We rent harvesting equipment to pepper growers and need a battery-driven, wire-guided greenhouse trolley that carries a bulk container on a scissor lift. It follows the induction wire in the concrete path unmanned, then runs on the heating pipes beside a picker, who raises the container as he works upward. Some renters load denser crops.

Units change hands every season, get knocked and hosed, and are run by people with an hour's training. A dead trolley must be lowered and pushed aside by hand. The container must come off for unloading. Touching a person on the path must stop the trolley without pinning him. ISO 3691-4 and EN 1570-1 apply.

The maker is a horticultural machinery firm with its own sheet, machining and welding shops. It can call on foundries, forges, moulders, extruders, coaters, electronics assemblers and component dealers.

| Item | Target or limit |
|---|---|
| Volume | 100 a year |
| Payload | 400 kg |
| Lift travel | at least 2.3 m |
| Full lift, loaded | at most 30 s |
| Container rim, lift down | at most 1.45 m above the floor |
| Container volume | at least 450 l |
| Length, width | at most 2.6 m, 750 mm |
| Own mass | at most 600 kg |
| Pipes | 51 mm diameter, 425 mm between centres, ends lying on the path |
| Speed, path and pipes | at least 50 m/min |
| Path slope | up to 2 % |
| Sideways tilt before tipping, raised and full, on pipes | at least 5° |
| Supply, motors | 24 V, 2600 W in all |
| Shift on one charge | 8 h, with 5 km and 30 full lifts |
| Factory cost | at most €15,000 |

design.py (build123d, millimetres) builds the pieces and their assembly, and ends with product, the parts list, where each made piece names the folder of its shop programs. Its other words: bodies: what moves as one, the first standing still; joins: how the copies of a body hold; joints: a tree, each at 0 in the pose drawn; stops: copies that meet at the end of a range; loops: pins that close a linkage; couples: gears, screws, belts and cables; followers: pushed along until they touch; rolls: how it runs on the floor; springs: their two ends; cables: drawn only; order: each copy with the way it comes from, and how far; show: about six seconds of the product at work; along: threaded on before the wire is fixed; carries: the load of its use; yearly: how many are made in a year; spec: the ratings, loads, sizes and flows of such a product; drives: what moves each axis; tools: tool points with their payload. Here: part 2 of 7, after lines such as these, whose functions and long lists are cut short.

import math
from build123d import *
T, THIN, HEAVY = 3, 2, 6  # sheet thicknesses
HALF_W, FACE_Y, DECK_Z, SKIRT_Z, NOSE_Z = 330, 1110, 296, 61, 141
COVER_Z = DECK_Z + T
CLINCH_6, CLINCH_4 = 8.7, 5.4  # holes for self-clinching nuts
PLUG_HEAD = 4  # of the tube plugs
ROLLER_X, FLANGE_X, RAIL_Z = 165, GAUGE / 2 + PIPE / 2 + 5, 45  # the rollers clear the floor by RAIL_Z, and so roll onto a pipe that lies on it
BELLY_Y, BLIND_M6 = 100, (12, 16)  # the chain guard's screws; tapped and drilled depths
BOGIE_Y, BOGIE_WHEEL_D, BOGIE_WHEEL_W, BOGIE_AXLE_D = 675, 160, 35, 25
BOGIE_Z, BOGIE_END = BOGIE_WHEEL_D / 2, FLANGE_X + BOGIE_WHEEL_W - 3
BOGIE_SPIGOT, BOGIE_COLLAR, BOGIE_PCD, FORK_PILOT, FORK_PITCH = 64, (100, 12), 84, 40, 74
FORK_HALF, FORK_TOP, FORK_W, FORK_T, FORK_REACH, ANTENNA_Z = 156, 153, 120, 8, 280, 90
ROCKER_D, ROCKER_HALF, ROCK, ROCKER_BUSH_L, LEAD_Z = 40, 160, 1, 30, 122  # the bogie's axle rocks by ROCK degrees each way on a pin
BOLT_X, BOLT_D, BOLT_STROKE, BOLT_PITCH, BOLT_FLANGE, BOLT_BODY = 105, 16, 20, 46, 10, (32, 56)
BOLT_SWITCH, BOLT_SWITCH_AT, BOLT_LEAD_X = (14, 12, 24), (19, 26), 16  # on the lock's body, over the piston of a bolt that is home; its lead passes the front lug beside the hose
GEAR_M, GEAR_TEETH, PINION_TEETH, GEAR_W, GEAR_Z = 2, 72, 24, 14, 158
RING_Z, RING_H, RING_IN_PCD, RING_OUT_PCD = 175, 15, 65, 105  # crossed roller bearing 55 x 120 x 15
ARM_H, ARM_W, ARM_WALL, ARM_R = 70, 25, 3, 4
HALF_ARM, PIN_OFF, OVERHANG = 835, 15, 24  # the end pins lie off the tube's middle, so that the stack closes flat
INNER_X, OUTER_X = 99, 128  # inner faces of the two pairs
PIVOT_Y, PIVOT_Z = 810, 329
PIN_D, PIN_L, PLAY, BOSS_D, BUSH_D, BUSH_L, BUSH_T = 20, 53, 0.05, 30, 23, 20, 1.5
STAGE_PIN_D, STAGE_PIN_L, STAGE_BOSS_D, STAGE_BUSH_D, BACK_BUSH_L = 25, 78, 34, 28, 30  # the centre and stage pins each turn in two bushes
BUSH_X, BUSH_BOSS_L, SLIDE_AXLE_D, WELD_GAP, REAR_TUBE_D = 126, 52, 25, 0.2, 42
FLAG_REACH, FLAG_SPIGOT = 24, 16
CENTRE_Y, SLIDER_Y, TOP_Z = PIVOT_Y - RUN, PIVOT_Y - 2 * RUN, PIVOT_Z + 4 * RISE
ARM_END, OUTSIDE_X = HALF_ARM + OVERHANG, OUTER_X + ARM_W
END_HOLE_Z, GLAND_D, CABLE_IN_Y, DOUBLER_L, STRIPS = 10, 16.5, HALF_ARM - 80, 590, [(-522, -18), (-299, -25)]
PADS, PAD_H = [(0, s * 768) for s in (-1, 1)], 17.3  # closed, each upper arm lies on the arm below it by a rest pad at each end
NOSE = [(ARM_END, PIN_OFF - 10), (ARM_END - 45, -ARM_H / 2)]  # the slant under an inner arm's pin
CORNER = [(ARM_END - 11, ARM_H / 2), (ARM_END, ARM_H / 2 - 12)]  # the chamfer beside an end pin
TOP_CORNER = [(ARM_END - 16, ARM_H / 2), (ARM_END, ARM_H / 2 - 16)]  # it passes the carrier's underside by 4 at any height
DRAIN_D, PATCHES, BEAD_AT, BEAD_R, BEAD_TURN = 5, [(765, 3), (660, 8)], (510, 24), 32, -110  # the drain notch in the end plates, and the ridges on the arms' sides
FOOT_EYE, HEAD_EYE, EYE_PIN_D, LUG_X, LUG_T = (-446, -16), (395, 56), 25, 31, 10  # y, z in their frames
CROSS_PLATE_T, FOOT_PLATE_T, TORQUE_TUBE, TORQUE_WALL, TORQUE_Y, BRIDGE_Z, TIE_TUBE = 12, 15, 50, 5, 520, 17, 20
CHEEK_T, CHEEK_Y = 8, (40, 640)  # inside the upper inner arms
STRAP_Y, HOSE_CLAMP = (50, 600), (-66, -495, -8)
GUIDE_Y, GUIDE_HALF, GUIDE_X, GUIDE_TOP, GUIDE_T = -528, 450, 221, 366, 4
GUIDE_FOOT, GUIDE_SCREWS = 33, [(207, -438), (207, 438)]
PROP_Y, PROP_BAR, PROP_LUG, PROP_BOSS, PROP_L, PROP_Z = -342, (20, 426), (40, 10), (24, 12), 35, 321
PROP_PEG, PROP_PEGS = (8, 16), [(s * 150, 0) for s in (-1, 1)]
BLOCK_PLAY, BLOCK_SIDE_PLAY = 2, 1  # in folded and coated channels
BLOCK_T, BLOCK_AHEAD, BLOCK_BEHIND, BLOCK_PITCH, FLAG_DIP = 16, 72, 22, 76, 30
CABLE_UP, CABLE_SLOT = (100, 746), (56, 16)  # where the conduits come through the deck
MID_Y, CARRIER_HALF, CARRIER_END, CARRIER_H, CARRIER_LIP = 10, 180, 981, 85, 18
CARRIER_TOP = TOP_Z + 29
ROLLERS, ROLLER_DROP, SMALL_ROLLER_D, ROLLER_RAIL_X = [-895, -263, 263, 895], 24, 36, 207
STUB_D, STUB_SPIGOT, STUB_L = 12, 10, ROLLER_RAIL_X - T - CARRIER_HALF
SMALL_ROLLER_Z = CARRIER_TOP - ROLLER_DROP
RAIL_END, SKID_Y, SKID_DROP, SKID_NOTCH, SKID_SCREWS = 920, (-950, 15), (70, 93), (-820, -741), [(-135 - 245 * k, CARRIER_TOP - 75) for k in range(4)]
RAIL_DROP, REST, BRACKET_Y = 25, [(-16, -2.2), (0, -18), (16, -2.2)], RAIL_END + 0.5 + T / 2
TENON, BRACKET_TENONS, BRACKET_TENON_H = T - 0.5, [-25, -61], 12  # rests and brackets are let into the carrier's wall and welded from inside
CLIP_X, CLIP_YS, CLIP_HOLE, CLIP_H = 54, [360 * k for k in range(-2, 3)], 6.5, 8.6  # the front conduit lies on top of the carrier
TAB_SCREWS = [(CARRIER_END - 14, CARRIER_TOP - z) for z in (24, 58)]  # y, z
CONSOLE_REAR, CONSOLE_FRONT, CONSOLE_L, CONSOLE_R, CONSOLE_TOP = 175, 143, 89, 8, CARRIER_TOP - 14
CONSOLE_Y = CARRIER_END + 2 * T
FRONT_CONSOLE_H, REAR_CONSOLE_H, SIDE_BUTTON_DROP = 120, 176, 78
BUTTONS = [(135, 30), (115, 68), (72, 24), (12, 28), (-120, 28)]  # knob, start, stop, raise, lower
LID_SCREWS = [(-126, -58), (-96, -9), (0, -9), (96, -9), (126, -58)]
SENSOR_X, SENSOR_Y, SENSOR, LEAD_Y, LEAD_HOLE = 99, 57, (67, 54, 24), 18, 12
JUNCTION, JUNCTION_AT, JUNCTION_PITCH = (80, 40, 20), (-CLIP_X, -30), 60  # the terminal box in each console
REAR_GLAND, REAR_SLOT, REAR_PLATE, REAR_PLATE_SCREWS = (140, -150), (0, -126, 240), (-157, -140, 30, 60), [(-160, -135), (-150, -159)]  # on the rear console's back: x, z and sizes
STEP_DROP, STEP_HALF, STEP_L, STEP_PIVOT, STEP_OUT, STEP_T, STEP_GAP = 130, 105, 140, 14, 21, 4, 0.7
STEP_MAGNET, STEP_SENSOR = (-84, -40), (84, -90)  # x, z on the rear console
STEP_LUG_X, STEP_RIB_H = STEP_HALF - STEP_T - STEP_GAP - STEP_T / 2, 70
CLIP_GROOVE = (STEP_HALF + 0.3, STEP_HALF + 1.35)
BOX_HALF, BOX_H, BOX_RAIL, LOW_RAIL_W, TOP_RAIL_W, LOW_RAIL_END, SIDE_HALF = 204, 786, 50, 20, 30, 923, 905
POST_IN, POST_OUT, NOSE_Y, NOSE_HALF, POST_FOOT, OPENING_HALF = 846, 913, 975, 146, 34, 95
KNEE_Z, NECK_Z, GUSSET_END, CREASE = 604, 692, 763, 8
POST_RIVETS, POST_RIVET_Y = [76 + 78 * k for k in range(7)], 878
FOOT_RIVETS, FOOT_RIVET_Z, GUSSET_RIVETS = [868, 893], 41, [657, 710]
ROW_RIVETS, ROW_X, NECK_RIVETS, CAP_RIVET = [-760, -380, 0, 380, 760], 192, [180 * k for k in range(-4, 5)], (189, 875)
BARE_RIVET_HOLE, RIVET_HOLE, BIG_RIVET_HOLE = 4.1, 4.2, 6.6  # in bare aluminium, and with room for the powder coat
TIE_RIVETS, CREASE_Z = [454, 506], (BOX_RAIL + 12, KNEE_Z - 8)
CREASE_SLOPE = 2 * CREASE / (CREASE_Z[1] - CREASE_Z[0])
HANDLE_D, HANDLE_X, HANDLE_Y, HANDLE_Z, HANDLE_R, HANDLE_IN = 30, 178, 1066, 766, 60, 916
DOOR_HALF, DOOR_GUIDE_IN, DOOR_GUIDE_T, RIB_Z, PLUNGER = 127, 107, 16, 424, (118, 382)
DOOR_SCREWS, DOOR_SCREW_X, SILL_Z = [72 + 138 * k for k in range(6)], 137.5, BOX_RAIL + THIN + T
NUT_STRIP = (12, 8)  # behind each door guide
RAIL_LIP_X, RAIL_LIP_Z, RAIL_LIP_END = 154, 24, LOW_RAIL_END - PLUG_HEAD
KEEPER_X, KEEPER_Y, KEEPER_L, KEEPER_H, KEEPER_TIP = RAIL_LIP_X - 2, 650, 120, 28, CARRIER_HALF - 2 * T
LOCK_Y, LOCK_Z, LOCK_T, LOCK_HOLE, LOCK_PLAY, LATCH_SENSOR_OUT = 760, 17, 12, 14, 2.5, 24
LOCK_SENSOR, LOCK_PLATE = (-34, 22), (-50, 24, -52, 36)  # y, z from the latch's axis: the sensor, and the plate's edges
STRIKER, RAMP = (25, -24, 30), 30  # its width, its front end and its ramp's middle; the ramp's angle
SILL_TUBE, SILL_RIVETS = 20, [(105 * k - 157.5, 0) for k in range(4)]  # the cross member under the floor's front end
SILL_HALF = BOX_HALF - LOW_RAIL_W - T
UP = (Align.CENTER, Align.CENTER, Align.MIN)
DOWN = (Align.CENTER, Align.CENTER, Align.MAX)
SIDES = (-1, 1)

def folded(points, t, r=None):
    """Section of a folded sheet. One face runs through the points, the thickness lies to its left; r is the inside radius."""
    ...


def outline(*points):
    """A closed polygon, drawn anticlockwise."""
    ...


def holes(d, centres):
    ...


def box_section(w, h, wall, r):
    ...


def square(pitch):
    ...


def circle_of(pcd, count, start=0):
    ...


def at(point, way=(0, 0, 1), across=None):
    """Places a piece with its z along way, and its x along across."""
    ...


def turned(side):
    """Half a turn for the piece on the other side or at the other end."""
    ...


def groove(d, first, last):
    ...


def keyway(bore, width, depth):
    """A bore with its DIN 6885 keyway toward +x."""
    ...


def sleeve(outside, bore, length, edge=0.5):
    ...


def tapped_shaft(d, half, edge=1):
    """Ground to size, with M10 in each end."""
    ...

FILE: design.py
def make_rocker_lug():
    """A web on each side of the axle, welded to the fork's top and to both its legs. It lies in the x-y plane, with the pin on the origin."""
    low, top, half = SKIRT_Z - BOGIE_Z, FORK_TOP - FORK_T - BOGIE_Z, FORK_HALF - FORK_T
    with BuildPart() as plate:
        with BuildSketch() as side:
            add(outline((-half, low), (half, low), (half, top), (-half, top)))
            chamfer(side.vertices().group_by(Axis.Y)[-1], 14)  # clear of the fork's bends
            Circle(PIN_D / 2, mode=Mode.SUBTRACT)
            add(holes(6, [(FLAG_REACH, 0)] + [(BOLT_X + s * BOLT_PITCH / 2, 0) for s in SIDES]), mode=Mode.SUBTRACT)
            add(holes(BOLT_D + 0.5, [(BOLT_X, 0)]), mode=Mode.SUBTRACT)
            add(holes(LEAD_HOLE, [(x, LEAD_Z - BOGIE_Z) for x in (0, BOLT_LEAD_X)]), mode=Mode.SUBTRACT)
        extrude(amount=HEAVY)
    return plate.part


def make_bogie_axle():
    """It rocks about its x on a bush, so that all four wheels bear on an uneven floor."""
    with BuildPart() as axle:
        add(tapped_shaft(BOGIE_AXLE_D, BOGIE_END - 0.5))
        Cylinder(ROCKER_D / 2, 2 * ROCKER_HALF)
        extrude(Plane.YZ * holes(BUSH_D, [(0, 0)]), ROCKER_D, both=True, mode=Mode.SUBTRACT)
        extrude(Plane.YZ * holes(BOLT_D + 0.5, [(0, BOLT_X)]), ROCKER_D, both=True, mode=Mode.SUBTRACT)
    return axle.part


def make_bogie_spacer():
    return sleeve(31, BOGIE_AXLE_D + 0.5, ROLLER_X - ROCKER_HALF)


def make_bearing_spacer():
    return sleeve(31, BOGIE_AXLE_D + 0.5, BOGIE_END - ROLLER_X - 24)


def make_bogie_roller():
    """Takes a 6005 bearing in each end, in an N7 seat."""
    tread, long = FLANGE_X - ROLLER_X, BOGIE_END - ROLLER_X
    with BuildPart() as roller:
        Cylinder(BOGIE_WHEEL_D / 2 - RAIL_Z, tread, align=UP)
        Cylinder(BOGIE_SPIGOT / 2 - 0.1, long, align=UP)
        with Locations((0, 0, tread)):
            Cylinder(BOGIE_COLLAR[0] / 2, BOGIE_COLLAR[1], align=UP)
        Hole(20.5)
        with Locations((0, 0, 0), (0, 0, long - 12)):
            Cylinder(46.98 / 2, 12, align=UP, mode=Mode.SUBTRACT)
        chamfer(roller.edges().group_by(Axis.Z)[0] + roller.edges().group_by(Axis.Z)[-1], 0.5)
        extrude(Plane.XY.offset(tread) * holes(6, circle_of(BOGIE_PCD, 4)), BOGIE_COLLAR[1], mode=Mode.SUBTRACT)
    return roller.part


def make_bogie_wheel():
    """The roller's wide flange, on which the bogie runs over concrete."""
    bore, tip, recess, deep = BOGIE_SPIGOT / 2, BOGIE_WHEEL_D / 2, BOGIE_COLLAR[0] / 2 + 0.25, BOGIE_COLLAR[1]
    with BuildPart() as wheel:
        revolve(Plane.XZ * outline((bore, deep), (recess, deep), (recess, 0), (recess + 5, 0), (tip, 6), (tip, BOGIE_WHEEL_W - 2), (tip - 2, BOGIE_WHEEL_W), (bore, BOGIE_WHEEL_W)), Axis.Z)
        with Locations(*[(x, y, BOGIE_WHEEL_W) for x, y in circle_of(BOGIE_PCD, 4)]):
            CounterSinkHole(3.3, 6.75, counter_sink_angle=90)
    return wheel.part


BACKLASH, GEAR_SINK = 0.1, 6


def involute_gear(teeth):
    """Spur teeth of 20 degrees, with a tooth on +x."""
    pitch, pressure = GEAR_M * teeth / 2, math.radians(20)
    base, tip, root = pitch * math.cos(pressure), pitch + GEAR_M, pitch - 1.25 * GEAR_M
    involute = lambda r: math.tan(a := math.acos(min(base / r, 1))) - a
    half = lambda r: (math.pi * GEAR_M / 2 - BACKLASH) / 2 / pitch + involute(pitch) - involute(r)
    polar = lambda r, a: (r * math.cos(a), r * math.sin(a))
    start, step = root + 0.3 * GEAR_M, 2 * math.pi / teeth
    with BuildSketch() as gear:
        with BuildLine():
            for k in range(teeth):
                for s in SIDES:
                    ThreePointArc(*[polar(r, k * step + s * half(r)) for r in (start, pitch, tip)])
                Line(polar(tip, k * step - half(tip)), polar(tip, k * step + half(tip)))
                ThreePointArc(polar(start, k * step + half(start)), polar(root, (k + 0.5) * step), polar(start, (k + 1) * step - half(start)))
        make_face()
    return gear.sketch


def make_steering_gear():
    """Lies on the fork; one spigot centres the fork, the other the bearing's inner ring."""
    high = RING_Z - FORK_TOP
    with BuildPart() as gear:
        extrude(Plane.XY.offset(GEAR_Z - FORK_TOP) * involute_gear(GEAR_TEETH), GEAR_W, dir=(0, 0, 1))
        Cylinder(64, GEAR_Z - FORK_TOP, align=UP)
        Cylinder(39, high, align=UP)
        Cylinder(27.5 - PLAY / 2, high + 6, align=UP)
        Cylinder(FORK_PILOT / 2, 4, align=DOWN)
        Hole(12)
        chamfer(gear.edges().group_by(Axis.Z)[0] + gear.edges().group_by(Axis.Z)[-1], 0.5)
        extrude(holes(5.5, circle_of(RING_IN_PCD, 8, 22.5)), high, mode=Mode.SUBTRACT)
        extrude(holes(10, circle_of(RING_IN_PCD, 8, 22.5)), GEAR_SINK, mode=Mode.SUBTRACT)
        extrude(holes(8, square(FORK_PITCH)), high, mode=Mode.SUBTRACT)
    return gear.part


PINION_HUB, PINION_L, PINION_BORE, PINION_SCREW_Z = 32, 27, 14, 21


def make_steering_pinion():
    with BuildPart() as pinion:
        extrude(involute_gear(PINION_TEETH), GEAR_W, dir=(0, 0, 1))
        Cylinder(PINION_HUB / 2, PINION_L, align=UP)
        extrude(keyway(PINION_BORE, 5, 2.3), PINION_L, mode=Mode.SUBTRACT)
        extrude(Plane.YZ * holes(5, [(0, PINION_SCREW_Z)]), PINION_HUB, mode=Mode.SUBTRACT)
    return pinion.part


# ---------------------------------------------------------------- scissors
def arm_corners(inner, top):
    """What is cut off an arm's two ends, as triangles in y, z. The end that lies under the carrier, top, has more taken off at its pin, and a slant like an inner arm's."""
    sense, cuts = -1 if inner else 1, []
    for end in SIDES:
        lines = [TOP_CORNER if end == top else CORNER] + [NOSE] * (inner or end == top)
        cuts += [[(end * y, end * sense * z) for y, z in (a, b, (ARM_END, max(a[1], b[1], key=abs)))] for a, b in lines]
    return cuts


# The holes for what is welded through each arm: at the front pin, the centre pin and the rear pin
LOWER_INNER_HOLES = UPPER_OUTER_HOLES = (STAGE_BOSS_D, STAGE_BOSS_D, BOSS_D)
LOWER_OUTER_HOLES = UPPER_INNER_HOLES = (SLIDE_AXLE_D, STAGE_BOSS_D, STAGE_BOSS_D)


def arm(inner, bosses, top=0):
    """A tube along y. On outer arms the rear pin lies above the middle, on inner arms below."""
    sense = -1 if inner else 1
    with BuildPart() as tube:
        extrude(Plane.XZ * box_section(ARM_W, ARM_H, ARM_WALL, ARM_R), ARM_END, both=True)
        with BuildSketch(Plane.YZ):
            for cut in arm_corners(inner, top):
                add(outline(*cut))
            for k, d in enumerate(bosses, -1):
                add(holes(d + WELD_GAP, [(k * HALF_ARM, k * sense * PIN_OFF)]))
        extrude(amount=ARM_W, both=True, mode=Mode.SUBTRACT)
    return tube.part


def make_lower_inner_arm():
    with BuildPart() as tube:
        add(arm(True, LOWER_INNER_HOLES))
        with BuildSketch():  # the conduit comes in from the deck
            with Locations((0, CABLE_IN_Y)):
                SlotOverall(*CABLE_SLOT, rotation=90)
        extrude(amount=-ARM_H, mode=Mode.SUBTRACT)
    return tube.part


def make_upper_inner_arm():
    with BuildPart() as tube:
        add(arm(True, UPPER_INNER_HOLES, top=-1))
        extrude(holes(6, PADS), -ARM_H, mode=Mode.SUBTRACT)
    return tube.part


LOWER_FLAGS, UPPER_FLAGS = [(FLAG_REACH, 0), (HALF_ARM - FLAG_REACH, PIN_OFF)], [(FLAG_REACH, 0), (FLAG_REACH - HALF_ARM, -PIN_OFF)]  # tapped through both walls


def make_lower_outer_arm():
    with BuildPart() as tube:
        add(arm(False, LOWER_OUTER_HOLES))
        extrude(Plane.YZ * holes(6, LOWER_FLAGS), ARM_W, both=True, mode=Mode.SUBTRACT)
    return tube.part


def make_upper_outer_arm():
    with BuildPart() as tube:
        add(arm(False, UPPER_OUTER_HOLES, top=1))
        extrude(Plane.YZ * holes(6, UPPER_FLAGS), ARM_W, both=True, mode=Mode.SUBTRACT)
        extrude(holes(6, PADS), -ARM_H, mode=Mode.SUBTRACT)
    return tube.part


def make_arm_doubler():
    """Wraps the upper outer arm at its centre pin."""
    out, top = ARM_W / 2 + THIN, ARM_H / 2 + THIN
    with BuildPart() as doubler:
        extrude(Plane.XZ * folded([(4 - ARM_W / 2, -top), (out, -top), (out, top), (4 - ARM_W / 2, top)], THIN), DOUBLER_L / 2, both=True)
        extrude(Plane.YZ * holes(STAGE_PIN_D + 3, [(0, 0)]), ARM_W, mode=Mode.SUBTRACT)
        extrude(Plane.YZ * holes(6.6, [(FLAG_REACH, 0)]), ARM_W, mode=Mode.SUBTRACT)
    return doubler.part


def end_plate(*points):
    """Folded round the chamfer at an arm's pin, with a drain notch in its tip, and on through the points; it is drawn on the +y end."""
    way = (Vector(0, *CORNER[1]) - Vector(0, *CORNER[0])).normalized()
    tip = Vector(0, *CORNER[0]) + way * 2
    flange = Plane(origin=tip, x_dir=(1, 0, 0), z_dir=Vector(1, 0, 0).cross(way))
    with BuildPart() as plate:
        extrude(Plane.YZ * folded([(tip.Y, tip.Z), CORNER[1], *points], THIN), ARM_W / 2, both=True)
        fillet(plate.edges().filter_by(Axis(tip, flange.z_dir)).group_by(Axis.Z)[-1], ARM_R)
        with BuildSketch(flange):
            SlotCenterToCenter(2 * ARM_WALL + 1, DRAIN_D, rotation=90)
        extrude(amount=THIN, mode=Mode.SUBTRACT)
    return plate.part


def make_arm_end():
    """Closes an outer arm but for a slot at the far corner, and takes the cable's conduit."""
    with BuildPart() as end:
        add(end_plate((ARM_END, -22)))
        extrude(Plane.XZ.offset(-ARM_END) * holes(GLAND_D, [(0, -END_HOLE_Z)]), -THIN, mode=Mode.SUBTRACT)
    return end.part


NOSE_WAY = (Vector(0, *NOSE[1]) - Vector(0, *NOSE[0])).normalized()
NOSE_HOLE = at(Vector(0, *NOSE[0]) + NOSE_WAY * 40, Vector(1, 0, 0).cross(NOSE_WAY), (1, 0, 0))


def make_arm_nose():
    """Closes the slanted end of an inner arm; it is drawn on the +y end."""
    with BuildPart() as nose:
        add(end_plate(*NOSE))
        with Locations(NOSE_HOLE):
            Cylinder(GLAND_D / 2, 3 * THIN, mode=Mode.SUBTRACT)
    return nose.part


def make_top_end():
    """Lies on the slant of an arm's end under the carrier, with its hole on the origin."""
    with BuildPart() as plate:
        with BuildSketch():
            with Locations((0, -10)):
                RectangleRounded(ARM_W, 58, ARM_R)
            Circle(GLAND_D / 2, mode=Mode.SUBTRACT)
        extrude(amount=THIN)
    return plate.part


def make_rub_strip():
    with BuildPart() as strip:
        with BuildSketch():
            SlotOverall(64, 10)
        extrude(amount=T)
    return strip.part


def make_arm_patch():
    """The short ovals near a lower outer arm's rear end."""
    with BuildPart() as patch:
        with BuildSketch():
            SlotOverall(33, 14)
        extrude(amount=THIN)
    return patch.part


def make_arm_bead():
    """The curved ridge outside an upper inner arm, at the torque tube."""
    with BuildPart() as bead:
        with BuildSketch():
            with BuildLine(mode=Mode.PRIVATE):
                path = CenterArc((0, 0), BEAD_R, -60, 120)
            SlotArc(path, 6)
        extrude(amount=THIN)
    return bead.part


def make_top_boss():
    return sleeve(BOSS_D, BUSH_D, ARM_W)


def make_pin_boss():
    return sleeve(BOSS_D, PIN_D, ARM_W)


def make_stage_boss():
    return sleeve(STAGE_BOSS_D, STAGE_PIN_D, ARM_W)


def make_bush_boss():
    return sleeve(STAGE_BOSS_D, STAGE_BUSH_D, BUSH_BOSS_L)


def bushed_tube(d, bush, seat):
    """Joins two inner arms, with a seat for bushes in each end."""
    with BuildPart() as tube:
        Cylinder(d / 2, 2 * BUSH_X)
        Hole(bush / 2 - 0.5)
        with Locations(Pos(0, 0, BUSH_X), Rot(180, 0, 0) * Pos(0, 0, BUSH_X)):
            Cylinder(bush / 2, seat, align=DOWN, mode=Mode.SUBTRACT)
        chamfer(tube.edges().group_by(Axis.Z)[0] + tube.edges().group_by(Axis.Z)[-1], 0.5)
    return tube.part


PIVOT_SEAT, STAGE_SEAT = BUSH_L + 4, BUSH_L + BACK_BUSH_L + 4


def make_cross_tube():
    return bushed_tube(BOSS_D, BUSH_D, PIVOT_SEAT)


def make_front_cross_tube():
    return bushed_tube(STAGE_BOSS_D, STAGE_BUSH_D, STAGE_SEAT)


def make_rear_cross_tube():
    """Thicker between the arms, where it takes the moment of both rear stage pins."""
    with BuildPart() as tube:
        add(make_front_cross_tube())
        with BuildSketch():
            Circle(REAR_TUBE_D / 2)
            Circle(STAGE_BOSS_D / 2 - 1, mode=Mode.SUBTRACT)
        extrude(amount=INNER_X, both=True)
    return tube.part


LOWER_BLOCK_X, UPPER_BLOCK_X = GUIDE_X - GUIDE_T - BLOCK_SIDE_PLAY - BLOCK_T, CARRIER_HALF - T - BLOCK_SIDE_PLAY - BLOCK_T


def slide_axle(block_x):
    with BuildPart() as axle:
        Cylinder(SLIDE_AXLE_D / 2, 2 * (block_x - 0.3))
        Cylinder(PIN_D / 2 - 0.1, 2 * (block_x + BLOCK_T - 1))
        chamfer(axle.edges().group_by(Axis.Z)[0] + axle.edges().group_by(Axis.Z)[-1], 1)
    return axle.part


def make_lower_slide_axle():
    return slide_axle(LOWER_BLOCK_X)


def make_upper_slide_axle():
    return slide_axle(UPPER_BLOCK_X)


BLOCK_EDGE = 3


def slide_block(below, above):
    """Lies in the x-y plane with its nose toward -x; its long edges clear the channel's bends."""
    with BuildPart() as block:
        extrude(outline((-BLOCK_AHEAD, -below), (BLOCK_BEHIND, -below), (BLOCK_BEHIND, above), (-BLOCK_AHEAD, above)), BLOCK_T)
        chamfer(block.edges().filter_by(Axis.X), BLOCK_EDGE)
        Hole(PIN_D / 2)
    return block.part


def make_lower_slide_block():
    return slide_block(PIVOT_Z - COVER_Z - GUIDE_T, GUIDE_TOP - GUIDE_T - BLOCK_PLAY - PIVOT_Z)


def make_upper_slide_block():
    above = CARRIER_TOP - T - TOP_Z
    return slide_block(CARRIER_H - 2 * T - BLOCK_PLAY - above, above)


def make_slider_guide():
    with BuildPart() as guide:
        extrude(Plane.XZ * folded([(GUIDE_X - GUIDE_FOOT, COVER_Z), (GUIDE_X, COVER_Z), (GUIDE_X, GUIDE_TOP), (GUIDE_X - 23, GUIDE_TOP)], GUIDE_T), GUIDE_HALF, both=True)
        for s in SIDES:
            foot, head = s * GUIDE_HALF, s * (GUIDE_HALF - 38)
            extrude(Plane.YZ * outline((foot, COVER_Z + 2 * GUIDE_T), (head, GUIDE_TOP - 2 * GUIDE_T), (head, GUIDE_TOP), (foot, GUIDE_TOP)), GUIDE_X, mode=Mode.SUBTRACT)
        extrude(Plane.XY.offset(COVER_Z) * holes(6.6, GUIDE_SCREWS), GUIDE_T, mode=Mode.SUBTRACT)
    return guide.part


def make_prop_guide():
    """The right guide, with room for the prop bolt's tip."""
    with BuildPart() as guide:
        add(make_slider_guide())
        extrude(Plane.YZ * holes(9, [(PROP_Y - GUIDE_Y, PROP_Z)]), GUIDE_X, mode=Mode.SUBTRACT)
    return guide.part


def make_prop_boss():
    """Tapped M8 for the bolt that keeps the stowed prop bar."""
    with BuildPart() as boss:
        Cylinder(PROP_BOSS[0] / 2, PROP_BOSS[1], align=UP)
        Hole(4)
    return boss.part


def make_prop_bar():
    side, long = PROP_BAR
    with BuildPart() as bar:
        Box(long, side, side, align=UP)
        with Locations((0, 0), *PROP_PEGS):
            Hole(4.5)
    return bar.part


def make_prop_peg():
    with BuildPart() as peg:
        Cylinder(PROP_PEG[0], PROP_BOSS[1], align=UP)
        Cylinder(PROP_PEG[0] / 2, PROP_BOSS[1] + PROP_PEG[1], align=UP)
        chamfer(peg.edges().sort_by(Axis.Z)[-1], 1)
    return peg.part


def make_prop_lug():
    """Stands on the edge of a guide's foot, inside the slide block's path and under the slide axle's."""
    long, high = PROP_LUG
    with BuildPart() as plate:
        extrude(Plane.YZ * outline((0, 0), (0, high), (high - long, high), (-long, high / 2), (-long, 0)), HEAVY / 2, both=True)
    return plate.part


BLOCK_FOOT, BLOCK_FLAG = 12, (FLAG_REACH * math.cos(math.radians(FLAG_DIP)), -FLAG_REACH * math.sin(math.radians(FLAG_DIP)))


def make_pivot_block():
    """Lies in the x-y plane, with the pin on the origin."""
    low, half = COVER_Z - PIVOT_Z, BLOCK_PITCH / 2 + 10
    with BuildPart() as block:
        with BuildSketch() as side:
            add(outline((-half, low), (half, low), (half, low + BLOCK_FOOT), (28, low + BLOCK_FOOT), (28, -8), (12, 19), (-12, 19), (-28, -8), (-28, low + BLOCK_FOOT), (-half, low + BLOCK_FOOT)))
            fillet(side.vertices().group_by(Axis.Y)[-1], 14)
            fillet([v for v in side.vertices().group_by(Axis.Y)[1] if abs(v.X) < half - 1], 3.5)
            Circle(PIN_D / 2, mode=Mode.SUBTRACT)
            add(holes(6, [BLOCK_FLAG]), mode=Mode.SUBTRACT)
        extrude(amount=ARM_W)
        extrude(Plane.XZ * holes(9, [(s * BLOCK_PITCH / 2, ARM_W / 2) for s in SIDES]), -low, mode=Mode.SUBTRACT)
    return block.part


def pin(d, length, edge=1):
    """Its spigot is welded into the flag; the shank points to -z."""
    with BuildPart() as shank:
        Cylinder((d - PLAY) / 2, length, align=DOWN)
        chamfer(shank.edges().group_by(Axis.Z)[0], edge)
        Cylinder(FLAG_SPIGOT / 2, T + 1, align=UP)
        chamfer(shank.edges().group_by(Axis.Z)[-1], 0.5)
    return shank.part


def make_pivot_pin():
    return pin(PIN_D, PIN_L)


def make_stage_pin():
    """Of 34CrNiMo6, quenched and tempered, ground and hard-chromed: each rear one carries 31 kN as the lift starts."""
    return pin(STAGE_PIN_D, STAGE_PIN_L)


def make_cylinder_pin():
    return pin(EYE_PIN_D, 2 * (LUG_X + LUG_T))


def make_pin_flag():
    big, small = 15, 8
    lean = math.asin((big - small) / FLAG_REACH)
    touch = lambda x, r, s: (x + r * math.sin(lean), s * r * math.cos(lean))
    with BuildPart() as flag:
        with BuildSketch():
            Circle(big)
            add(holes(2 * small, [(FLAG_REACH, 0)]))
            add(outline(touch(0, big, -1), touch(FLAG_REACH, small, -1), touch(FLAG_REACH, small, 1), touch(0, big, 1)))
            Circle(FLAG_SPIGOT / 2 + WELD_GAP / 2, mode=Mode.SUBTRACT)
            add(holes(6.6, [(FLAG_REACH, 0)]), mode=Mode.SUBTRACT)
        extrude(amount=T)
    return flag.part


FOOT_TOP, HEEL_TOP = FOOT_PLATE_T - ARM_H / 2, CROSS_PLATE_T - ARM_H / 2


def make_foot_plate():
    """Ahead of the cylinder's foot, between the lower outer arms."""
    half = [(OUTER_X, -480), (OUTER_X, -585), (95, -585), (65, -560)]
    with BuildPart() as plate:
        extrude(outline(*half, *[(-x, y) for x, y in half[::-1]]), FOOT_PLATE_T)
    return plate.part


def make_heel_plate():
    with BuildPart() as plate:
        Box(2 * OUTER_X, 50, CROSS_PLATE_T, align=UP)
    return plate.part


def lug(points, eye):
    with BuildPart() as plate:
        with BuildSketch(Plane.YZ):
            add(outline(*points))
            add(holes(EYE_PIN_D, [eye]), mode=Mode.SUBTRACT)
            add(holes(6, [(eye[0] + FLAG_REACH, eye[1])]), mode=Mode.SUBTRACT)
        extrude(amount=LUG_T / 2, both=True)
    return plate.part


def make_foot_lug():
    y, z = FOOT_EYE
    return lug([(-515, FOOT_TOP), (-479, FOOT_TOP), (y - 18, z - 26), (y + 30, z - 26), (y + 70, HEEL_TOP), (-240, HEEL_TOP), (-240, HEEL_TOP + 10), (-330, z + 28), (y - 25, z + 28), (-515, FOOT_TOP + 8)], FOOT_EYE)


def make_head_lug():
    (y, z), near, half = HEAD_EYE, TORQUE_Y - TORQUE_TUBE / 2, TORQUE_TUBE / 2
    return lug([(y - 24, z - 14), (y - 8, z - 28), (near - 15, -half), (near, -half), (near, half), (near + TORQUE_TUBE, half), (near + TORQUE_TUBE, half + 15), (near, z + 22), (y - 12, z + 22), (y - 24, z + 10)], HEAD_EYE)


def cross_box(size, wall, half):
    with BuildPart() as tube:
        extrude(Plane.YZ * box_section(size, size, wall, 1.5 * wall), half, both=True)
    return tube.part


def make_torque_tube():
    return cross_box(TORQUE_TUBE, TORQUE_WALL, INNER_X - CHEEK_T)


def make_brace_tube():
    return cross_box(TORQUE_TUBE, TORQUE_WALL, INNER_X)


def make_arm_cheek():
    """The cylinder bends each upper inner arm with 2.8 kN m, too much for the tube alone."""
    (first, last), half = CHEEK_Y, ARM_H / 2 - ARM_R
    with BuildPart() as cheek:
        extrude(Plane.YZ * outline((first, -10), (first + 50, -half), (last, -half), (last, half), (first + 50, half), (first, 10)), CHEEK_T / 2, both=True)
    return cheek.part


def make_front_tie():
    return cross_box(TIE_TUBE, THIN, OUTER_X)


def make_ram_bridge():
    """The starting ram pushes under it."""
    with BuildPart() as bridge:
        Box(2 * (INNER_X - CHEEK_T), 80, CROSS_PLATE_T, align=UP)
    return bridge.part


def make_stop_bridge():
    """The angle across the rear of the upper inner frame."""
    half = INNER_X + 13
    with BuildPart() as bridge:
        extrude(Plane.YZ * folded([(-36, 0), (0, 0), (0, 42)], GUIDE_T), half, both=True)
        for s in SIDES:
            extrude(Plane.XZ * outline((s * half, 12), (s * half, 42), (s * (half - 26), 42)), 10, mode=Mode.SUBTRACT)
    return bridge.part

def make_arm_strap():
    """Under and on the upper inner arms, where the cylinder bends them; it runs out to a point at the centre pin."""
    first, last = STRAP_Y
    half = [(ARM_W / 2 + 1, last), (ARM_W / 2 + 1, first + 60), (5, first)]
    with BuildPart() as strap:
        extrude(outline(*half, *[(-x, y) for x, y in half[::-1]]), GUIDE_T, dir=(0, 0, -1))
    return strap.part


# ---------------------------------------------------------------- carrier; y from its middle
def make_carrier():
    """A folded plank with a slotted, non-slip top; the upper slide blocks run inside its edges."""
    low, lip = CARRIER_TOP - CARRIER_H, CARRIER_HALF - CARRIER_LIP
    mortise = offset(folded(REST, T), WELD_GAP / 2, kind=Kind.INTERSECTION)
    with BuildPart() as carrier:
        extrude(Plane.XZ * folded([(lip, low), (CARRIER_HALF, low), (CARRIER_HALF, CARRIER_TOP), (-CARRIER_HALF, CARRIER_TOP), (-CARRIER_HALF, low), (-lip, low)], T), CARRIER_END, both=True)
        with BuildSketch(Plane.XY.offset(CARRIER_TOP)):
            with GridLocations(36, 120, 8, 16):
                SlotOverall(90, 14, rotation=90)
            add(holes(CLIP_HOLE, [(CLIP_X, y) for y in CLIP_YS]))
        extrude(amount=-T, mode=Mode.SUBTRACT)
        with BuildSketch(Plane.YZ):
            add(holes(BOSS_D + WELD_GAP, [(PIVOT_Y - MID_Y, TOP_Z)]))
            add(holes(CLINCH_6, [(PIVOT_Y - MID_Y - FLAG_REACH, TOP_Z)]))
            add(holes(STUB_SPIGOT + WELD_GAP, [(y, SMALL_ROLLER_Z) for y in ROLLERS]))
            add(holes(9, [(s * y, z) for y, z in TAB_SCREWS for s in SIDES]))
            add(holes(5, SKID_SCREWS))
            with Locations(*[(y, SMALL_ROLLER_Z - RAIL_DROP) for y in ROLLERS]):
                add(mortise)
            with Locations(*[(s * BRACKET_Y, CARRIER_TOP + z) for s in SIDES for z in BRACKET_TENONS]):
                Rectangle(T + WELD_GAP, BRACKET_TENON_H + WELD_GAP)
        extrude(amount=CARRIER_HALF, both=True, mode=Mode.SUBTRACT)
    return carrier.part


def make_roller_rail():
    """Its z is measured from the rollers' axes."""
    with BuildPart() as rail:
        extrude(Plane.XZ * folded([(ROLLER_RAIL_X - 21, -RAIL_DROP), (ROLLER_RAIL_X, -RAIL_DROP), (ROLLER_RAIL_X, 15)], T), RAIL_END, both=True)
        with BuildSketch(Plane.YZ):
            add(holes(6.6, [(y, 0) for y in ROLLERS]))
            for y in ROLLERS:
                add(outline((y - 18, 15), (y - 10, 9), (y + 10, 9), (y + 18, 15)))
        extrude(amount=ROLLER_RAIL_X, mode=Mode.SUBTRACT)
    return rail.part


def make_rail_rest():
    """Under the roller rail at each roller; its z is measured from the rail's underside."""
    with BuildPart() as rest:
        extrude(Plane.YZ.offset(-TENON) * folded(REST, T), TENON + 16, dir=(1, 0, 0))
    return rest.part


def make_end_bracket():
    """Closes the end of a roller rail; its z is measured from the carrier's top."""
    with BuildPart() as bracket:
        with BuildSketch(Plane.XZ):
            add(outline((CARRIER_HALF, -14), (ROLLER_RAIL_X, -14), (ROLLER_RAIL_X, -49), (CARRIER_HALF, -69)))
            with Locations((CARRIER_HALF, -44)):
                SlotOverall(24, 13, mode=Mode.SUBTRACT)
            with Locations(*[(CARRIER_HALF, z) for z in BRACKET_TENONS]):
                Rectangle(TENON, BRACKET_TENON_H, align=(Align.MAX, Align.CENTER))
        extrude(amount=T / 2, both=True)
    return bracket.part


def make_carrier_strip():
    """Along the carrier's lower edge, where the slide blocks run."""
    (first, last), (top, low), (a, b) = SKID_Y, [CARRIER_TOP - z for z in SKID_DROP], SKID_NOTCH
    with BuildPart() as strip:
        with BuildSketch(Plane.YZ):
            add(outline((first, top), (last, top), (last, low), (b, low), (b, low + 10), (a, low + 10), (a - 30, low), (first, low)))
            add(holes(5.5, SKID_SCREWS), mode=Mode.SUBTRACT)
        extrude(amount=T / 2, both=True)
    return strip.part


def make_carrier_roller():
    return sleeve(SMALL_ROLLER_D, STUB_D + 0.4, STUB_L - 1)


def make_roller_stub():
    """Its spigot is plug-welded in the carrier's wall."""
    with BuildPart() as stub:
        Cylinder(STUB_D / 2, STUB_L, align=UP)
        chamfer(stub.edges().group_by(Axis.Z)[-1], 0.5)
        Cylinder(STUB_SPIGOT / 2, T - 0.5, align=DOWN)
        with Locations((0, 0, STUB_L)):
            for d, depth in zip((6, 5), BLIND_M6):
                Cylinder(d / 2, depth, align=DOWN, mode=Mode.SUBTRACT)
    return stub.part


def make_locator():
    """Stands on the carrier, and stops the end of a rail's lip."""
    with BuildPart() as locator:
        extrude(folded([(0, 30), (0, 0), (30, 0)], T), KEEPER_H, dir=(0, 0, 1))
    return locator.part


def make_keeper():
    """Stands on the carrier; it guides a rail's lip and holds it down."""
    with BuildPart() as keeper:
        extrude(Plane.XZ * folded([(KEEPER_TIP, KEEPER_H), (KEEPER_X - GUIDE_T, KEEPER_H), (KEEPER_X - GUIDE_T, 0)], GUIDE_T), KEEPER_L / 2, both=True)
    return keeper.part


def make_latch_plate():
    """Beside the right roller rail, tapped M20x1.5 for the latch, whose axis is the origin, and M12x1 for its sensor."""
    front, rear, low, top = LOCK_PLATE
    with BuildPart() as plate:
        with BuildSketch() as side:
            add(outline((front, low), (rear, low), (rear, top), (front, top)))
            fillet(side.vertices(), 6)
            Circle(LATCH_D / 2, mode=Mode.SUBTRACT)
            add(holes(12, [LOCK_SENSOR]), mode=Mode.SUBTRACT)
        extrude(amount=LOCK_T)
    return plate.part


def make_latch_spacer():
    """Between the roller rail and the latch plate; the striker passes over it."""
    front, rear, low, _ = LOCK_PLATE
    with BuildPart() as spacer:
        with BuildSketch() as side:
            add(outline((front + 4, low), (rear - 4, low), (rear - 4, low + 28), (front + 4, low + 28)))
            fillet(side.vertices(), 3)
        extrude(amount=LOCK_T)
    return spacer.part


def make_hook():
    """Hangs from the carrier's left side; the origin is its upper end."""
    with BuildPart() as hook:
        extrude(Plane.XZ * folded([(-28, -115), (0, -115), (0, 0)], HEAVY, 8), 16, both=True)
    return hook.part


# A console's y runs outward from its back, and its z from its top.
def console_back(height):
    out, top = CARRIER_HALF + T, CARRIER_TOP - CONSOLE_TOP - 10
    with BuildPart() as back:
        extrude(Plane.XY.offset(top) * folded([(out, -33), (out, 0), (-out, 0), (-out, -33)], T), 64, dir=(0, 0, -1))
        with Locations((0, -T / 2, top)):
            Box(2 * CONSOLE_REAR - 2, T, height + top, align=DOWN)
        extrude(Plane.YZ * holes(9, [(y - CONSOLE_Y, z - CONSOLE_TOP) for y, z in TAB_SCREWS]), out, both=True, mode=Mode.SUBTRACT)
        extrude(Plane.XZ * holes(24, [JUNCTION_AT]), T, mode=Mode.SUBTRACT)  # the conduit's way
        extrude(Plane.XZ * holes(4.5, [(JUNCTION_AT[0] + s * JUNCTION_PITCH / 2, JUNCTION_AT[1]) for s in SIDES]), T, mode=Mode.SUBTRACT)
    return back.part


def make_front_console_back():
    return console_back(FRONT_CONSOLE_H)


def make_rear_console_back():
    with BuildPart() as back:
        add(console_back(REAR_CONSOLE_H))
        with BuildSketch(Plane.XZ):
            add(holes(LEAD_HOLE, [REAR_GLAND]))
            add(holes(4, REAR_PLATE_SCREWS))
            with Locations(REAR_SLOT[:2]):
                SlotOverall(REAR_SLOT[2], 4)
        extrude(amount=T, mode=Mode.SUBTRACT)
    return back.part


def make_corner_plate():
    """On the rear console's back."""
    with BuildPart() as plate:
        with BuildSketch(Plane.XZ):
            with Locations(REAR_PLATE[:2]):
                RectangleRounded(*REAR_PLATE[2:], 3)
            add(holes(4.5, REAR_PLATE_SCREWS), mode=Mode.SUBTRACT)
        extrude(amount=THIN)
    return plate.part


CONSOLE_PLAN = [(CONSOLE_REAR - 1, 0.8), (CONSOLE_FRONT, CONSOLE_L), (-CONSOLE_FRONT, CONSOLE_L), (1 - CONSOLE_REAR, 0.8)]


def side_button(side):
    """Where a button sits on the console's slanted side."""
    rear, front = (Vector(side * x, y, -SIDE_BUTTON_DROP) for x, y in CONSOLE_PLAN[:2])
    return at((rear + front) / 2, (front - rear).cross(Vector(0, 0, side)), (0, 0, 1))


def console_shell(height):
    with BuildPart() as shell:
        extrude(folded(CONSOLE_PLAN, THIN, CONSOLE_R), height, dir=(0, 0, -1))
        with Locations(*[side_button(s) for s in SIDES]):
            Cylinder(22.3 / 2, 3 * THIN, mode=Mode.SUBTRACT)
    return shell.part


def make_front_console_shell():
    with BuildPart() as shell:
        add(console_shell(FRONT_CONSOLE_H))
        with BuildSketch(Plane.XZ.offset(-CONSOLE_L)):
            with Locations((0, -FRONT_CONSOLE_H / 2 - 3)):
                RectangleRounded(232, FRONT_CONSOLE_H - 28, 6)
            add(holes(CLINCH_4, LID_SCREWS))
        extrude(amount=THIN, mode=Mode.SUBTRACT)
    return shell.part


def make_rear_console_shell():
    with BuildPart() as shell:
        add(console_shell(REAR_CONSOLE_H))
        with BuildSketch(Plane.XZ.offset(-CONSOLE_L)):
            add(holes(4.5, [STEP_MAGNET]))
            add(holes(12.5, [STEP_SENSOR]))
        extrude(amount=THIN, mode=Mode.SUBTRACT)
    return shell.part


def make_console_floor():
    with BuildPart() as floor:
        with BuildSketch() as plan:
            add(outline(*CONSOLE_PLAN))
            fillet(plan.vertices().group_by(Axis.Y)[-1], CONSOLE_R + THIN)
            add(folded(CONSOLE_PLAN, THIN, CONSOLE_R), mode=Mode.SUBTRACT)
            Rectangle(2 * CONSOLE_REAR - 8, 1.5, align=(Align.CENTER, Align.MIN))
            add(holes(LEAD_HOLE, [(SENSOR_X, LEAD_Y)]), mode=Mode.SUBTRACT)
        extrude(amount=THIN)
    return floor.part


def make_console_top():
    with BuildPart() as top:
        add(make_console_floor())
        with Locations((SENSOR_X, LEAD_Y)):
            Cylinder(LEAD_HOLE / 2, THIN, align=UP)
        extrude(holes(22.3, BUTTONS), THIN, mode=Mode.SUBTRACT)
    return top.part


def make_console_lid():
    with BuildPart() as lid:
        with BuildSketch(Plane.XZ):
            with Locations((0, -FRONT_CONSOLE_H / 2)):
                RectangleRounded(2 * CONSOLE_FRONT - 16, FRONT_CONSOLE_H - 2, 3)
            add(holes(4.5, LID_SCREWS), mode=Mode.SUBTRACT)
        extrude(amount=-THIN)
    return lid.part


def make_button_guard():
    with BuildPart() as guard:
        with BuildSketch(Plane.XZ) as side:
            Rectangle(294, 27, align=(Align.CENTER, Align.MIN))
            fillet(side.vertices().group_by(Axis.Y)[-1], 12)
        extrude(amount=THIN / 2, both=True)
    return guard.part


def make_sensor_guard():
    half, low = SENSOR[0] / 2 + 2 * THIN, -SENSOR[2] - THIN
    with BuildPart() as guard:
        extrude(Plane.XZ * folded([(-half, 0), (-half, low), (half, low), (half, 0)], THIN), SENSOR[1] / 2 + 1, both=True)
        extrude(holes(4.5, [(s * 20, 0) for s in SIDES]), low, mode=Mode.SUBTRACT)
        extrude(Plane.YZ * holes(4, [(12, -14)]), half, both=True, mode=Mode.SUBTRACT)
    return guard.part


def make_footboard():
    """Drawn let down, with its hinge on the origin; its heels bear on the console."""
    top = STEP_PIVOT
    with BuildPart() as board:
        extrude(Plane.XZ.offset(-11) * folded([(STEP_HALF, -8), (STEP_HALF, top), (-STEP_HALF, top), (-STEP_HALF, -8)], STEP_T), STEP_L - 11, dir=(0, 1, 0))
        for x in (STEP_HALF - STEP_T, -STEP_HALF):
            extrude(Plane.YZ.offset(x) * outline((-STEP_OUT, -26), (12, -26), (STEP_L, -8), (STEP_L, 5), (8, 5), (8, 9), (-7, 9), (-STEP_OUT, 0)), STEP_T)
        extrude(Plane.YZ * holes(10.3, [(0, 0)]), STEP_HALF, both=True, mode=Mode.SUBTRACT)
        with BuildSketch(Plane.XY.offset(top)):
            with Locations((0, STEP_L / 2 + 4)):
                with GridLocations(32, 32, 5, 3):
                    Circle(7)
        extrude(amount=-STEP_T, mode=Mode.SUBTRACT)
    return board.part


def make_footboard_lug():
    with BuildPart() as plate:
        with BuildSketch(Plane.YZ):
            add(outline((-STEP_OUT, -30), (0, -30), (10, -8), (10, 0), (4, 9.5), (-4, 9.5), (-STEP_OUT, 2)))
            Circle(5.15, mode=Mode.SUBTRACT)
        extrude(amount=STEP_T / 2, both=True)
    return plate.part


def make_console_rib():
    """Behind a lug and a heel of the footboard, from the console's face to its back."""
    with BuildPart() as rib:
        Box(HEAVY, CONSOLE_L - THIN, STEP_RIB_H, align=(Align.CENTER, Align.MIN, Align.MIN))
    return rib.part


def make_footboard_pin():
    """Grooved for DIN 6799 clips of 8."""
    with BuildPart() as rod:
        Cylinder(5, 2 * STEP_HALF + 10)
        chamfer(rod.edges().filter_by(GeomType.CIRCLE), 0.5)
        for s in SIDES:
            revolve(groove(8, *[s * z for z in CLIP_GROOVE]), Axis.Z, mode=Mode.SUBTRACT)
    return rod.part


# ---------------------------------------------------------------- container; y from its middle
def make_bottom_rail():
    with BuildPart() as rail:
        extrude(Plane.XZ * box_section(LOW_RAIL_W, BOX_RAIL, THIN, 3), LOW_RAIL_END - PLUG_HEAD, both=True)
        extrude(holes(RIVET_HOLE, [(ROW_X - BOX_HALF + LOW_RAIL_W / 2, y) for y in ROW_RIVETS]), BOX_RAIL, mode=Mode.SUBTRACT)
        extrude(Plane.YZ * holes(RIVET_HOLE, [(s * y, FOOT_RIVET_Z - BOX_RAIL / 2) for y in FOOT_RIVETS for s in SIDES]), LOW_RAIL_W, mode=Mode.SUBTRACT)
    return rail.part


def make_latch_rail():
    """The right bottom rail; its hole lines up the striker for welding, and lets dirt out of it."""
    with BuildPart() as rail:
        add(make_bottom_rail())
        extrude(Plane.YZ * holes(LOCK_HOLE, [(LOCK_Y, LOCK_Z - BOX_RAIL / 2)]), LOW_RAIL_W, mode=Mode.SUBTRACT)
    return rail.part


def make_latch_striker():
    """Outside that rail; as the container rolls home, its ramp pushes the latch's pin back until it drops into the hole."""
    (wide, front, ramp), lead = STRIKER, LOCK_T / 2 / math.tan(math.radians(RAMP))
    with BuildPart() as striker:
        extrude(Plane.XZ * outline((front, 0), (ramp + lead, 0), (ramp - lead, LOCK_T), (front, LOCK_T)), wide / 2, both=True)
        Cylinder(LOCK_HOLE / 2, LOCK_T, align=UP, mode=Mode.SUBTRACT)
    return striker.part


def make_latch_flag():
    """Above the striker; its rear edge, on the origin, reaches the sensor as the pin drops in."""
    with BuildPart() as flag:
        with BuildSketch():
            RectangleRounded(24, 16, 1.5, align=(Align.MAX, Align.CENTER))
        extrude(amount=LOCK_T)
    return flag.part


def make_rail_lip():
    """Inside each bottom rail; its ends are cut back to lead it under the keepers."""
    rail = BOX_HALF - LOW_RAIL_W
    with BuildPart() as lip:
        extrude(Plane.XZ * folded([(RAIL_LIP_X, RAIL_LIP_Z), (rail, RAIL_LIP_Z), (rail, BOX_RAIL - 4)], T), RAIL_LIP_END, both=True)
        for s in SIDES:
            extrude(outline((RAIL_LIP_X, s * (RAIL_LIP_END - 40)), (RAIL_LIP_X + 10, s * RAIL_LIP_END), (RAIL_LIP_X, s * RAIL_LIP_END)), BOX_RAIL, dir=(0, 0, 1), mode=Mode.SUBTRACT)
    return lip.part


def make_sill_tube():
    with BuildPart() as tube:
        add(cross_box(SILL_TUBE, THIN, SILL_HALF))
        extrude(Plane.XZ * holes(RIVET_HOLE, SILL_RIVETS), SILL_TUBE, mode=Mode.SUBTRACT)
    return tube.part


def make_sill_plate():
    with BuildPart() as plate:
        with BuildSketch(Plane.XZ):
            with Locations((0, 2)):
                RectangleRounded(2 * SILL_HALF, SILL_TUBE - 1, 2)
            add(holes(RIVET_HOLE, SILL_RIVETS), mode=Mode.SUBTRACT)
        extrude(amount=THIN)
    return plate.part


def make_top_rail():
    with BuildPart() as rail:
        extrude(Plane.XZ * box_section(TOP_RAIL_W, BOX_RAIL, THIN, 3), SIDE_HALF, both=True)
        extrude(holes(RIVET_HOLE, [(ROW_X - BOX_HALF + TOP_RAIL_W / 2, y) for y in NECK_RIVETS]), -BOX_RAIL, mode=Mode.SUBTRACT)
        extrude(holes(RIVET_HOLE, [(0, s * CAP_RIVET[1]) for s in SIDES]), BOX_RAIL, mode=Mode.SUBTRACT)
    return rail.part


EAVE_Z = BOX_H - BOX_RAIL - THIN  # the side's top flange lies under the top rail
SIDE_SECTION = [(BOX_HALF - 24, BOX_RAIL), (BOX_HALF, BOX_RAIL), (BOX_HALF, KNEE_Z), (BOX_HALF - TOP_RAIL_W, NECK_Z), (BOX_HALF - TOP_RAIL_W, EAVE_Z), (BOX_HALF - THIN, EAVE_Z)]


def crease(x):
    """The shallow pyramid of a side's cross-break, standing on the plane x."""
    with BuildPart() as pyramid:
        extrude(Plane.XZ * outline((x, CREASE_Z[0]), (x + CREASE, sum(CREASE_Z) / 2), (x, CREASE_Z[1])), SIDE_HALF, both=True)
        extrude(outline((x, -POST_IN), (x + CREASE, 0), (x, POST_IN)), BOX_H, mode=Mode.INTERSECT)
    return pyramid.part


def on_crease(z):
    """A place on the upper facet of the cross-break, with z out of the sheet."""
    return at((BOX_HALF + (CREASE_Z[1] - z) * CREASE_SLOPE, 0, z), (1, 0, CREASE_SLOPE), (0, 1, 0))


def side_panel():
    """A container side without its cross-break and its holes."""
    with BuildPart() as side:
        extrude(Plane.XZ * folded(SIDE_SECTION, THIN, T), SIDE_HALF, both=True)
    return side.part


def make_container_side():
    with BuildPart() as side:
        add(side_panel())
        add(crease(BOX_HALF))
        add(crease(BOX_HALF - THIN), mode=Mode.SUBTRACT)
        extrude(Plane.YZ * holes(BARE_RIVET_HOLE, [(s * POST_RIVET_Y, z) for z in POST_RIVETS for s in SIDES]), BOX_HALF, mode=Mode.SUBTRACT)
        extrude(Plane.XY.offset(EAVE_Z) * holes(BARE_RIVET_HOLE, [(ROW_X, y) for y in NECK_RIVETS]), THIN, mode=Mode.SUBTRACT)
        extrude(holes(BARE_RIVET_HOLE, [(ROW_X, y) for y in ROW_RIVETS]), BOX_RAIL + THIN, mode=Mode.SUBTRACT)
        with Locations(*[on_crease(z) for z in TIE_RIVETS]):
            Cylinder(BARE_RIVET_HOLE / 2, 4 * THIN, mode=Mode.SUBTRACT)
    return side.part


def make_side_tie():
    low, top = ((BOX_HALF - THIN + (CREASE_Z[1] - z) * CREASE_SLOPE, z) for z in (TIE_RIVETS[0] - 12, TIE_RIVETS[1] + 18))
    with BuildPart() as tie:
        extrude(Plane.XZ * folded([low, top, (-top[0], top[1]), (-low[0], low[1])], THIN, T), 12, both=True)
        with Locations(*[turned(s) * on_crease(z) for z in TIE_RIVETS for s in SIDES]):
            Cylinder(BARE_RIVET_HOLE / 2, 6 * THIN, mode=Mode.SUBTRACT)
    return tie.part


def make_container_floor():
    """Its tongues are the sills of the door and the rear slide."""
    edge, nose = BOX_HALF - THIN - T, NOSE_Y - THIN - 0.5
    half = [(OPENING_HALF - 1, -nose - 12), (OPENING_HALF - 1, -nose), (NOSE_HALF - 3, -nose), (edge, -POST_OUT - 1)]
    half += [(x, -y) for x, y in half[::-1]]
    with BuildPart() as floor:
        with BuildSketch():
            add(outline(*half, *[(-x, y) for x, y in half[::-1]]))
            add(holes(BARE_RIVET_HOLE, [(s * ROW_X, y) for y in ROW_RIVETS for s in SIDES]), mode=Mode.SUBTRACT)
        extrude(amount=T)
    return floor.part


END_PLAN = [(BOX_HALF + THIN, POST_IN), (BOX_HALF + THIN, POST_OUT), (NOSE_HALF, NOSE_Y)]
END_PLAN += [(-x, y) for x, y in END_PLAN[::-1]]


def end_frame():
    """Two corner posts and the end wall, folded from one sheet; it looks toward +y."""
    outer, low = BOX_HALF + THIN, BOX_RAIL + THIN
    slant = Vector(END_PLAN[2]) - Vector(END_PLAN[1])
    lean = math.atan2(slant.Y, -slant.X)
    with BuildPart() as frame:
        extrude(Plane.XY.offset(low) * folded(END_PLAN, THIN), BOX_H - low, dir=(0, 0, 1))
        for x in (BOX_HALF, -outer):  # the posts' feet lap the bottom rails
            extrude(Plane.YZ.offset(x) * outline((POST_IN, POST_FOOT), (POST_OUT - 8, POST_FOOT), (POST_OUT - 8, low), (POST_IN, low)), THIN)
        with BuildSketch(Plane.YZ):
            add(holes(RIVET_HOLE, [(POST_RIVET_Y, z) for z in POST_RIVETS] + [(y, FOOT_RIVET_Z) for y in FOOT_RIVETS]))
            add(holes(BIG_RIVET_HOLE, [(POST_RIVET_Y + 4, z) for z in GUSSET_RIVETS]))
        extrude(amount=outer, both=True, mode=Mode.SUBTRACT)
        for s in SIDES:  # the handle's legs pass through the slants
            middle = (s * HANDLE_X, POST_OUT + (outer - HANDLE_X) * math.tan(lean) - THIN / 2 / math.cos(lean), HANDLE_Z)
            with BuildSketch(Plane(origin=middle, x_dir=(s * slant.X, slant.Y, 0), z_dir=(s * slant.Y, -slant.X, 0))):
                Ellipse(HANDLE_D / 2 / math.cos(lean) + THIN / 2 * math.tan(lean) + WELD_GAP, HANDLE_D / 2 + 2 * WELD_GAP)
            extrude(amount=THIN, both=True, mode=Mode.SUBTRACT)
        with BuildSketch(Plane.XZ.offset(-NOSE_Y)):
            add(holes(4.5, [(s * DOOR_SCREW_X, z) for z in DOOR_SCREWS for s in SIDES]))
            add(holes(7, [(-PLUNGER[0], PLUNGER[1])]))
        extrude(amount=THIN, mode=Mode.SUBTRACT)
    return frame.part


def make_front_frame():
    with BuildPart() as frame:
        add(end_frame())
        with BuildSketch(Plane.XZ.offset(-NOSE_Y)):
            RectangleRounded(2 * OPENING_HALF, 2 * (BOX_H - 60), 30)
        extrude(amount=THIN, mode=Mode.SUBTRACT)
    return frame.part


def make_nut_strip():
    """Takes a door guide's screws, so that none stands into the fruit."""
    with BuildPart() as strip:
        with BuildSketch(Plane.XZ):
            with Locations((0, (DOOR_SCREWS[0] + DOOR_SCREWS[-1]) / 2)):
                RectangleRounded(NUT_STRIP[0], DOOR_SCREWS[-1] - DOOR_SCREWS[0] + 20, 3)
            add(holes(4, [(0, z) for z in DOOR_SCREWS]), mode=Mode.SUBTRACT)
        extrude(amount=NUT_STRIP[1])
    return strip.part


def make_rear_frame():
    with BuildPart() as frame:
        add(end_frame())
        with BuildSketch(Plane.XZ.offset(-NOSE_Y)):
            with Locations((0, BOX_H - 60)):
                RectangleRounded(2 * OPENING_HALF, 340, 30, align=(Align.CENTER, Align.MAX))
            Rectangle(2 * OPENING_HALF, 2 * SILL_Z + 1)
        extrude(amount=THIN, mode=Mode.SUBTRACT)
    return frame.part


def make_end_cap():
    """Tops an end frame and laps the top rails."""
    inner = BOX_HALF - TOP_RAIL_W - THIN
    with BuildPart() as cap:
        with BuildSketch():
            add(outline(*END_PLAN, (-inner, POST_IN), (-inner, SIDE_HALF), (30 - inner, NOSE_Y - 35), (inner - 30, NOSE_Y - 35), (inner, SIDE_HALF), (inner, POST_IN)))
            add(holes(RIVET_HOLE, [(s * CAP_RIVET[0], CAP_RIVET[1]) for s in SIDES]), mode=Mode.SUBTRACT)
        extrude(amount=THIN)
    return cap.part


def make_right_gusset():
    """Fills the corner between the post, the top rail and the side's slope."""
    inner, top = BOX_HALF - TOP_RAIL_W + 2.5, EAVE_Z - T
    with BuildPart() as gusset:
        extrude(Plane.XY.offset(top) * folded([(inner, GUSSET_END), (BOX_HALF, POST_IN), (BOX_HALF, SIDE_HALF)], THIN), top - KNEE_Z - 12, dir=(0, 0, -1))
        foot, head = Vector(BOX_HALF, POST_IN, KNEE_Z + 12), Vector(inner, GUSSET_END, KNEE_Z + 12)
        with BuildSketch(Plane(origin=foot, x_dir=head - foot, z_dir=(head - foot).cross(Vector(0, 0, 1)))):
            run = (head - foot).length
            add(outline((3, 0), (run + 1, 0), (run + 1, NECK_Z - KNEE_Z - 12)))
        extrude(amount=THIN + 1, both=True, mode=Mode.SUBTRACT)
        extrude(Plane.YZ * holes(BIG_RIVET_HOLE, [(POST_RIVET_Y + 4, z) for z in GUSSET_RIVETS]), BOX_HALF, mode=Mode.SUBTRACT)
    return gusset.part


def make_left_gusset():
    with BuildPart() as gusset:
        add(mirror(make_right_gusset(), Plane.YZ, mode=Mode.PRIVATE))
    return gusset.part


def make_handle():
    with BuildPart() as handle:
        with BuildLine() as path:
            FilletPolyline((HANDLE_X, HANDLE_IN), (HANDLE_X, HANDLE_Y), (-HANDLE_X, HANDLE_Y), (-HANDLE_X, HANDLE_IN), radius=HANDLE_R)
        with BuildSketch(Plane(origin=(HANDLE_X, HANDLE_IN, 0), z_dir=(0, 1, 0))):
            Circle(HANDLE_D / 2)
            Circle(HANDLE_D / 2 - THIN, mode=Mode.SUBTRACT)
        sweep(path=path.line)
    return handle.part


def door_guide_section(side):
    """A plastic strip with a rebate for the door; y from the end wall."""
    return [(side * x, y) for x, y in [(DOOR_HALF + 1, 0), (NOSE_HALF, 0), (NOSE_HALF, DOOR_GUIDE_T), (DOOR_GUIDE_IN, DOOR_GUIDE_T), (DOOR_GUIDE_IN, T), (DOOR_HALF + 1, T)]]
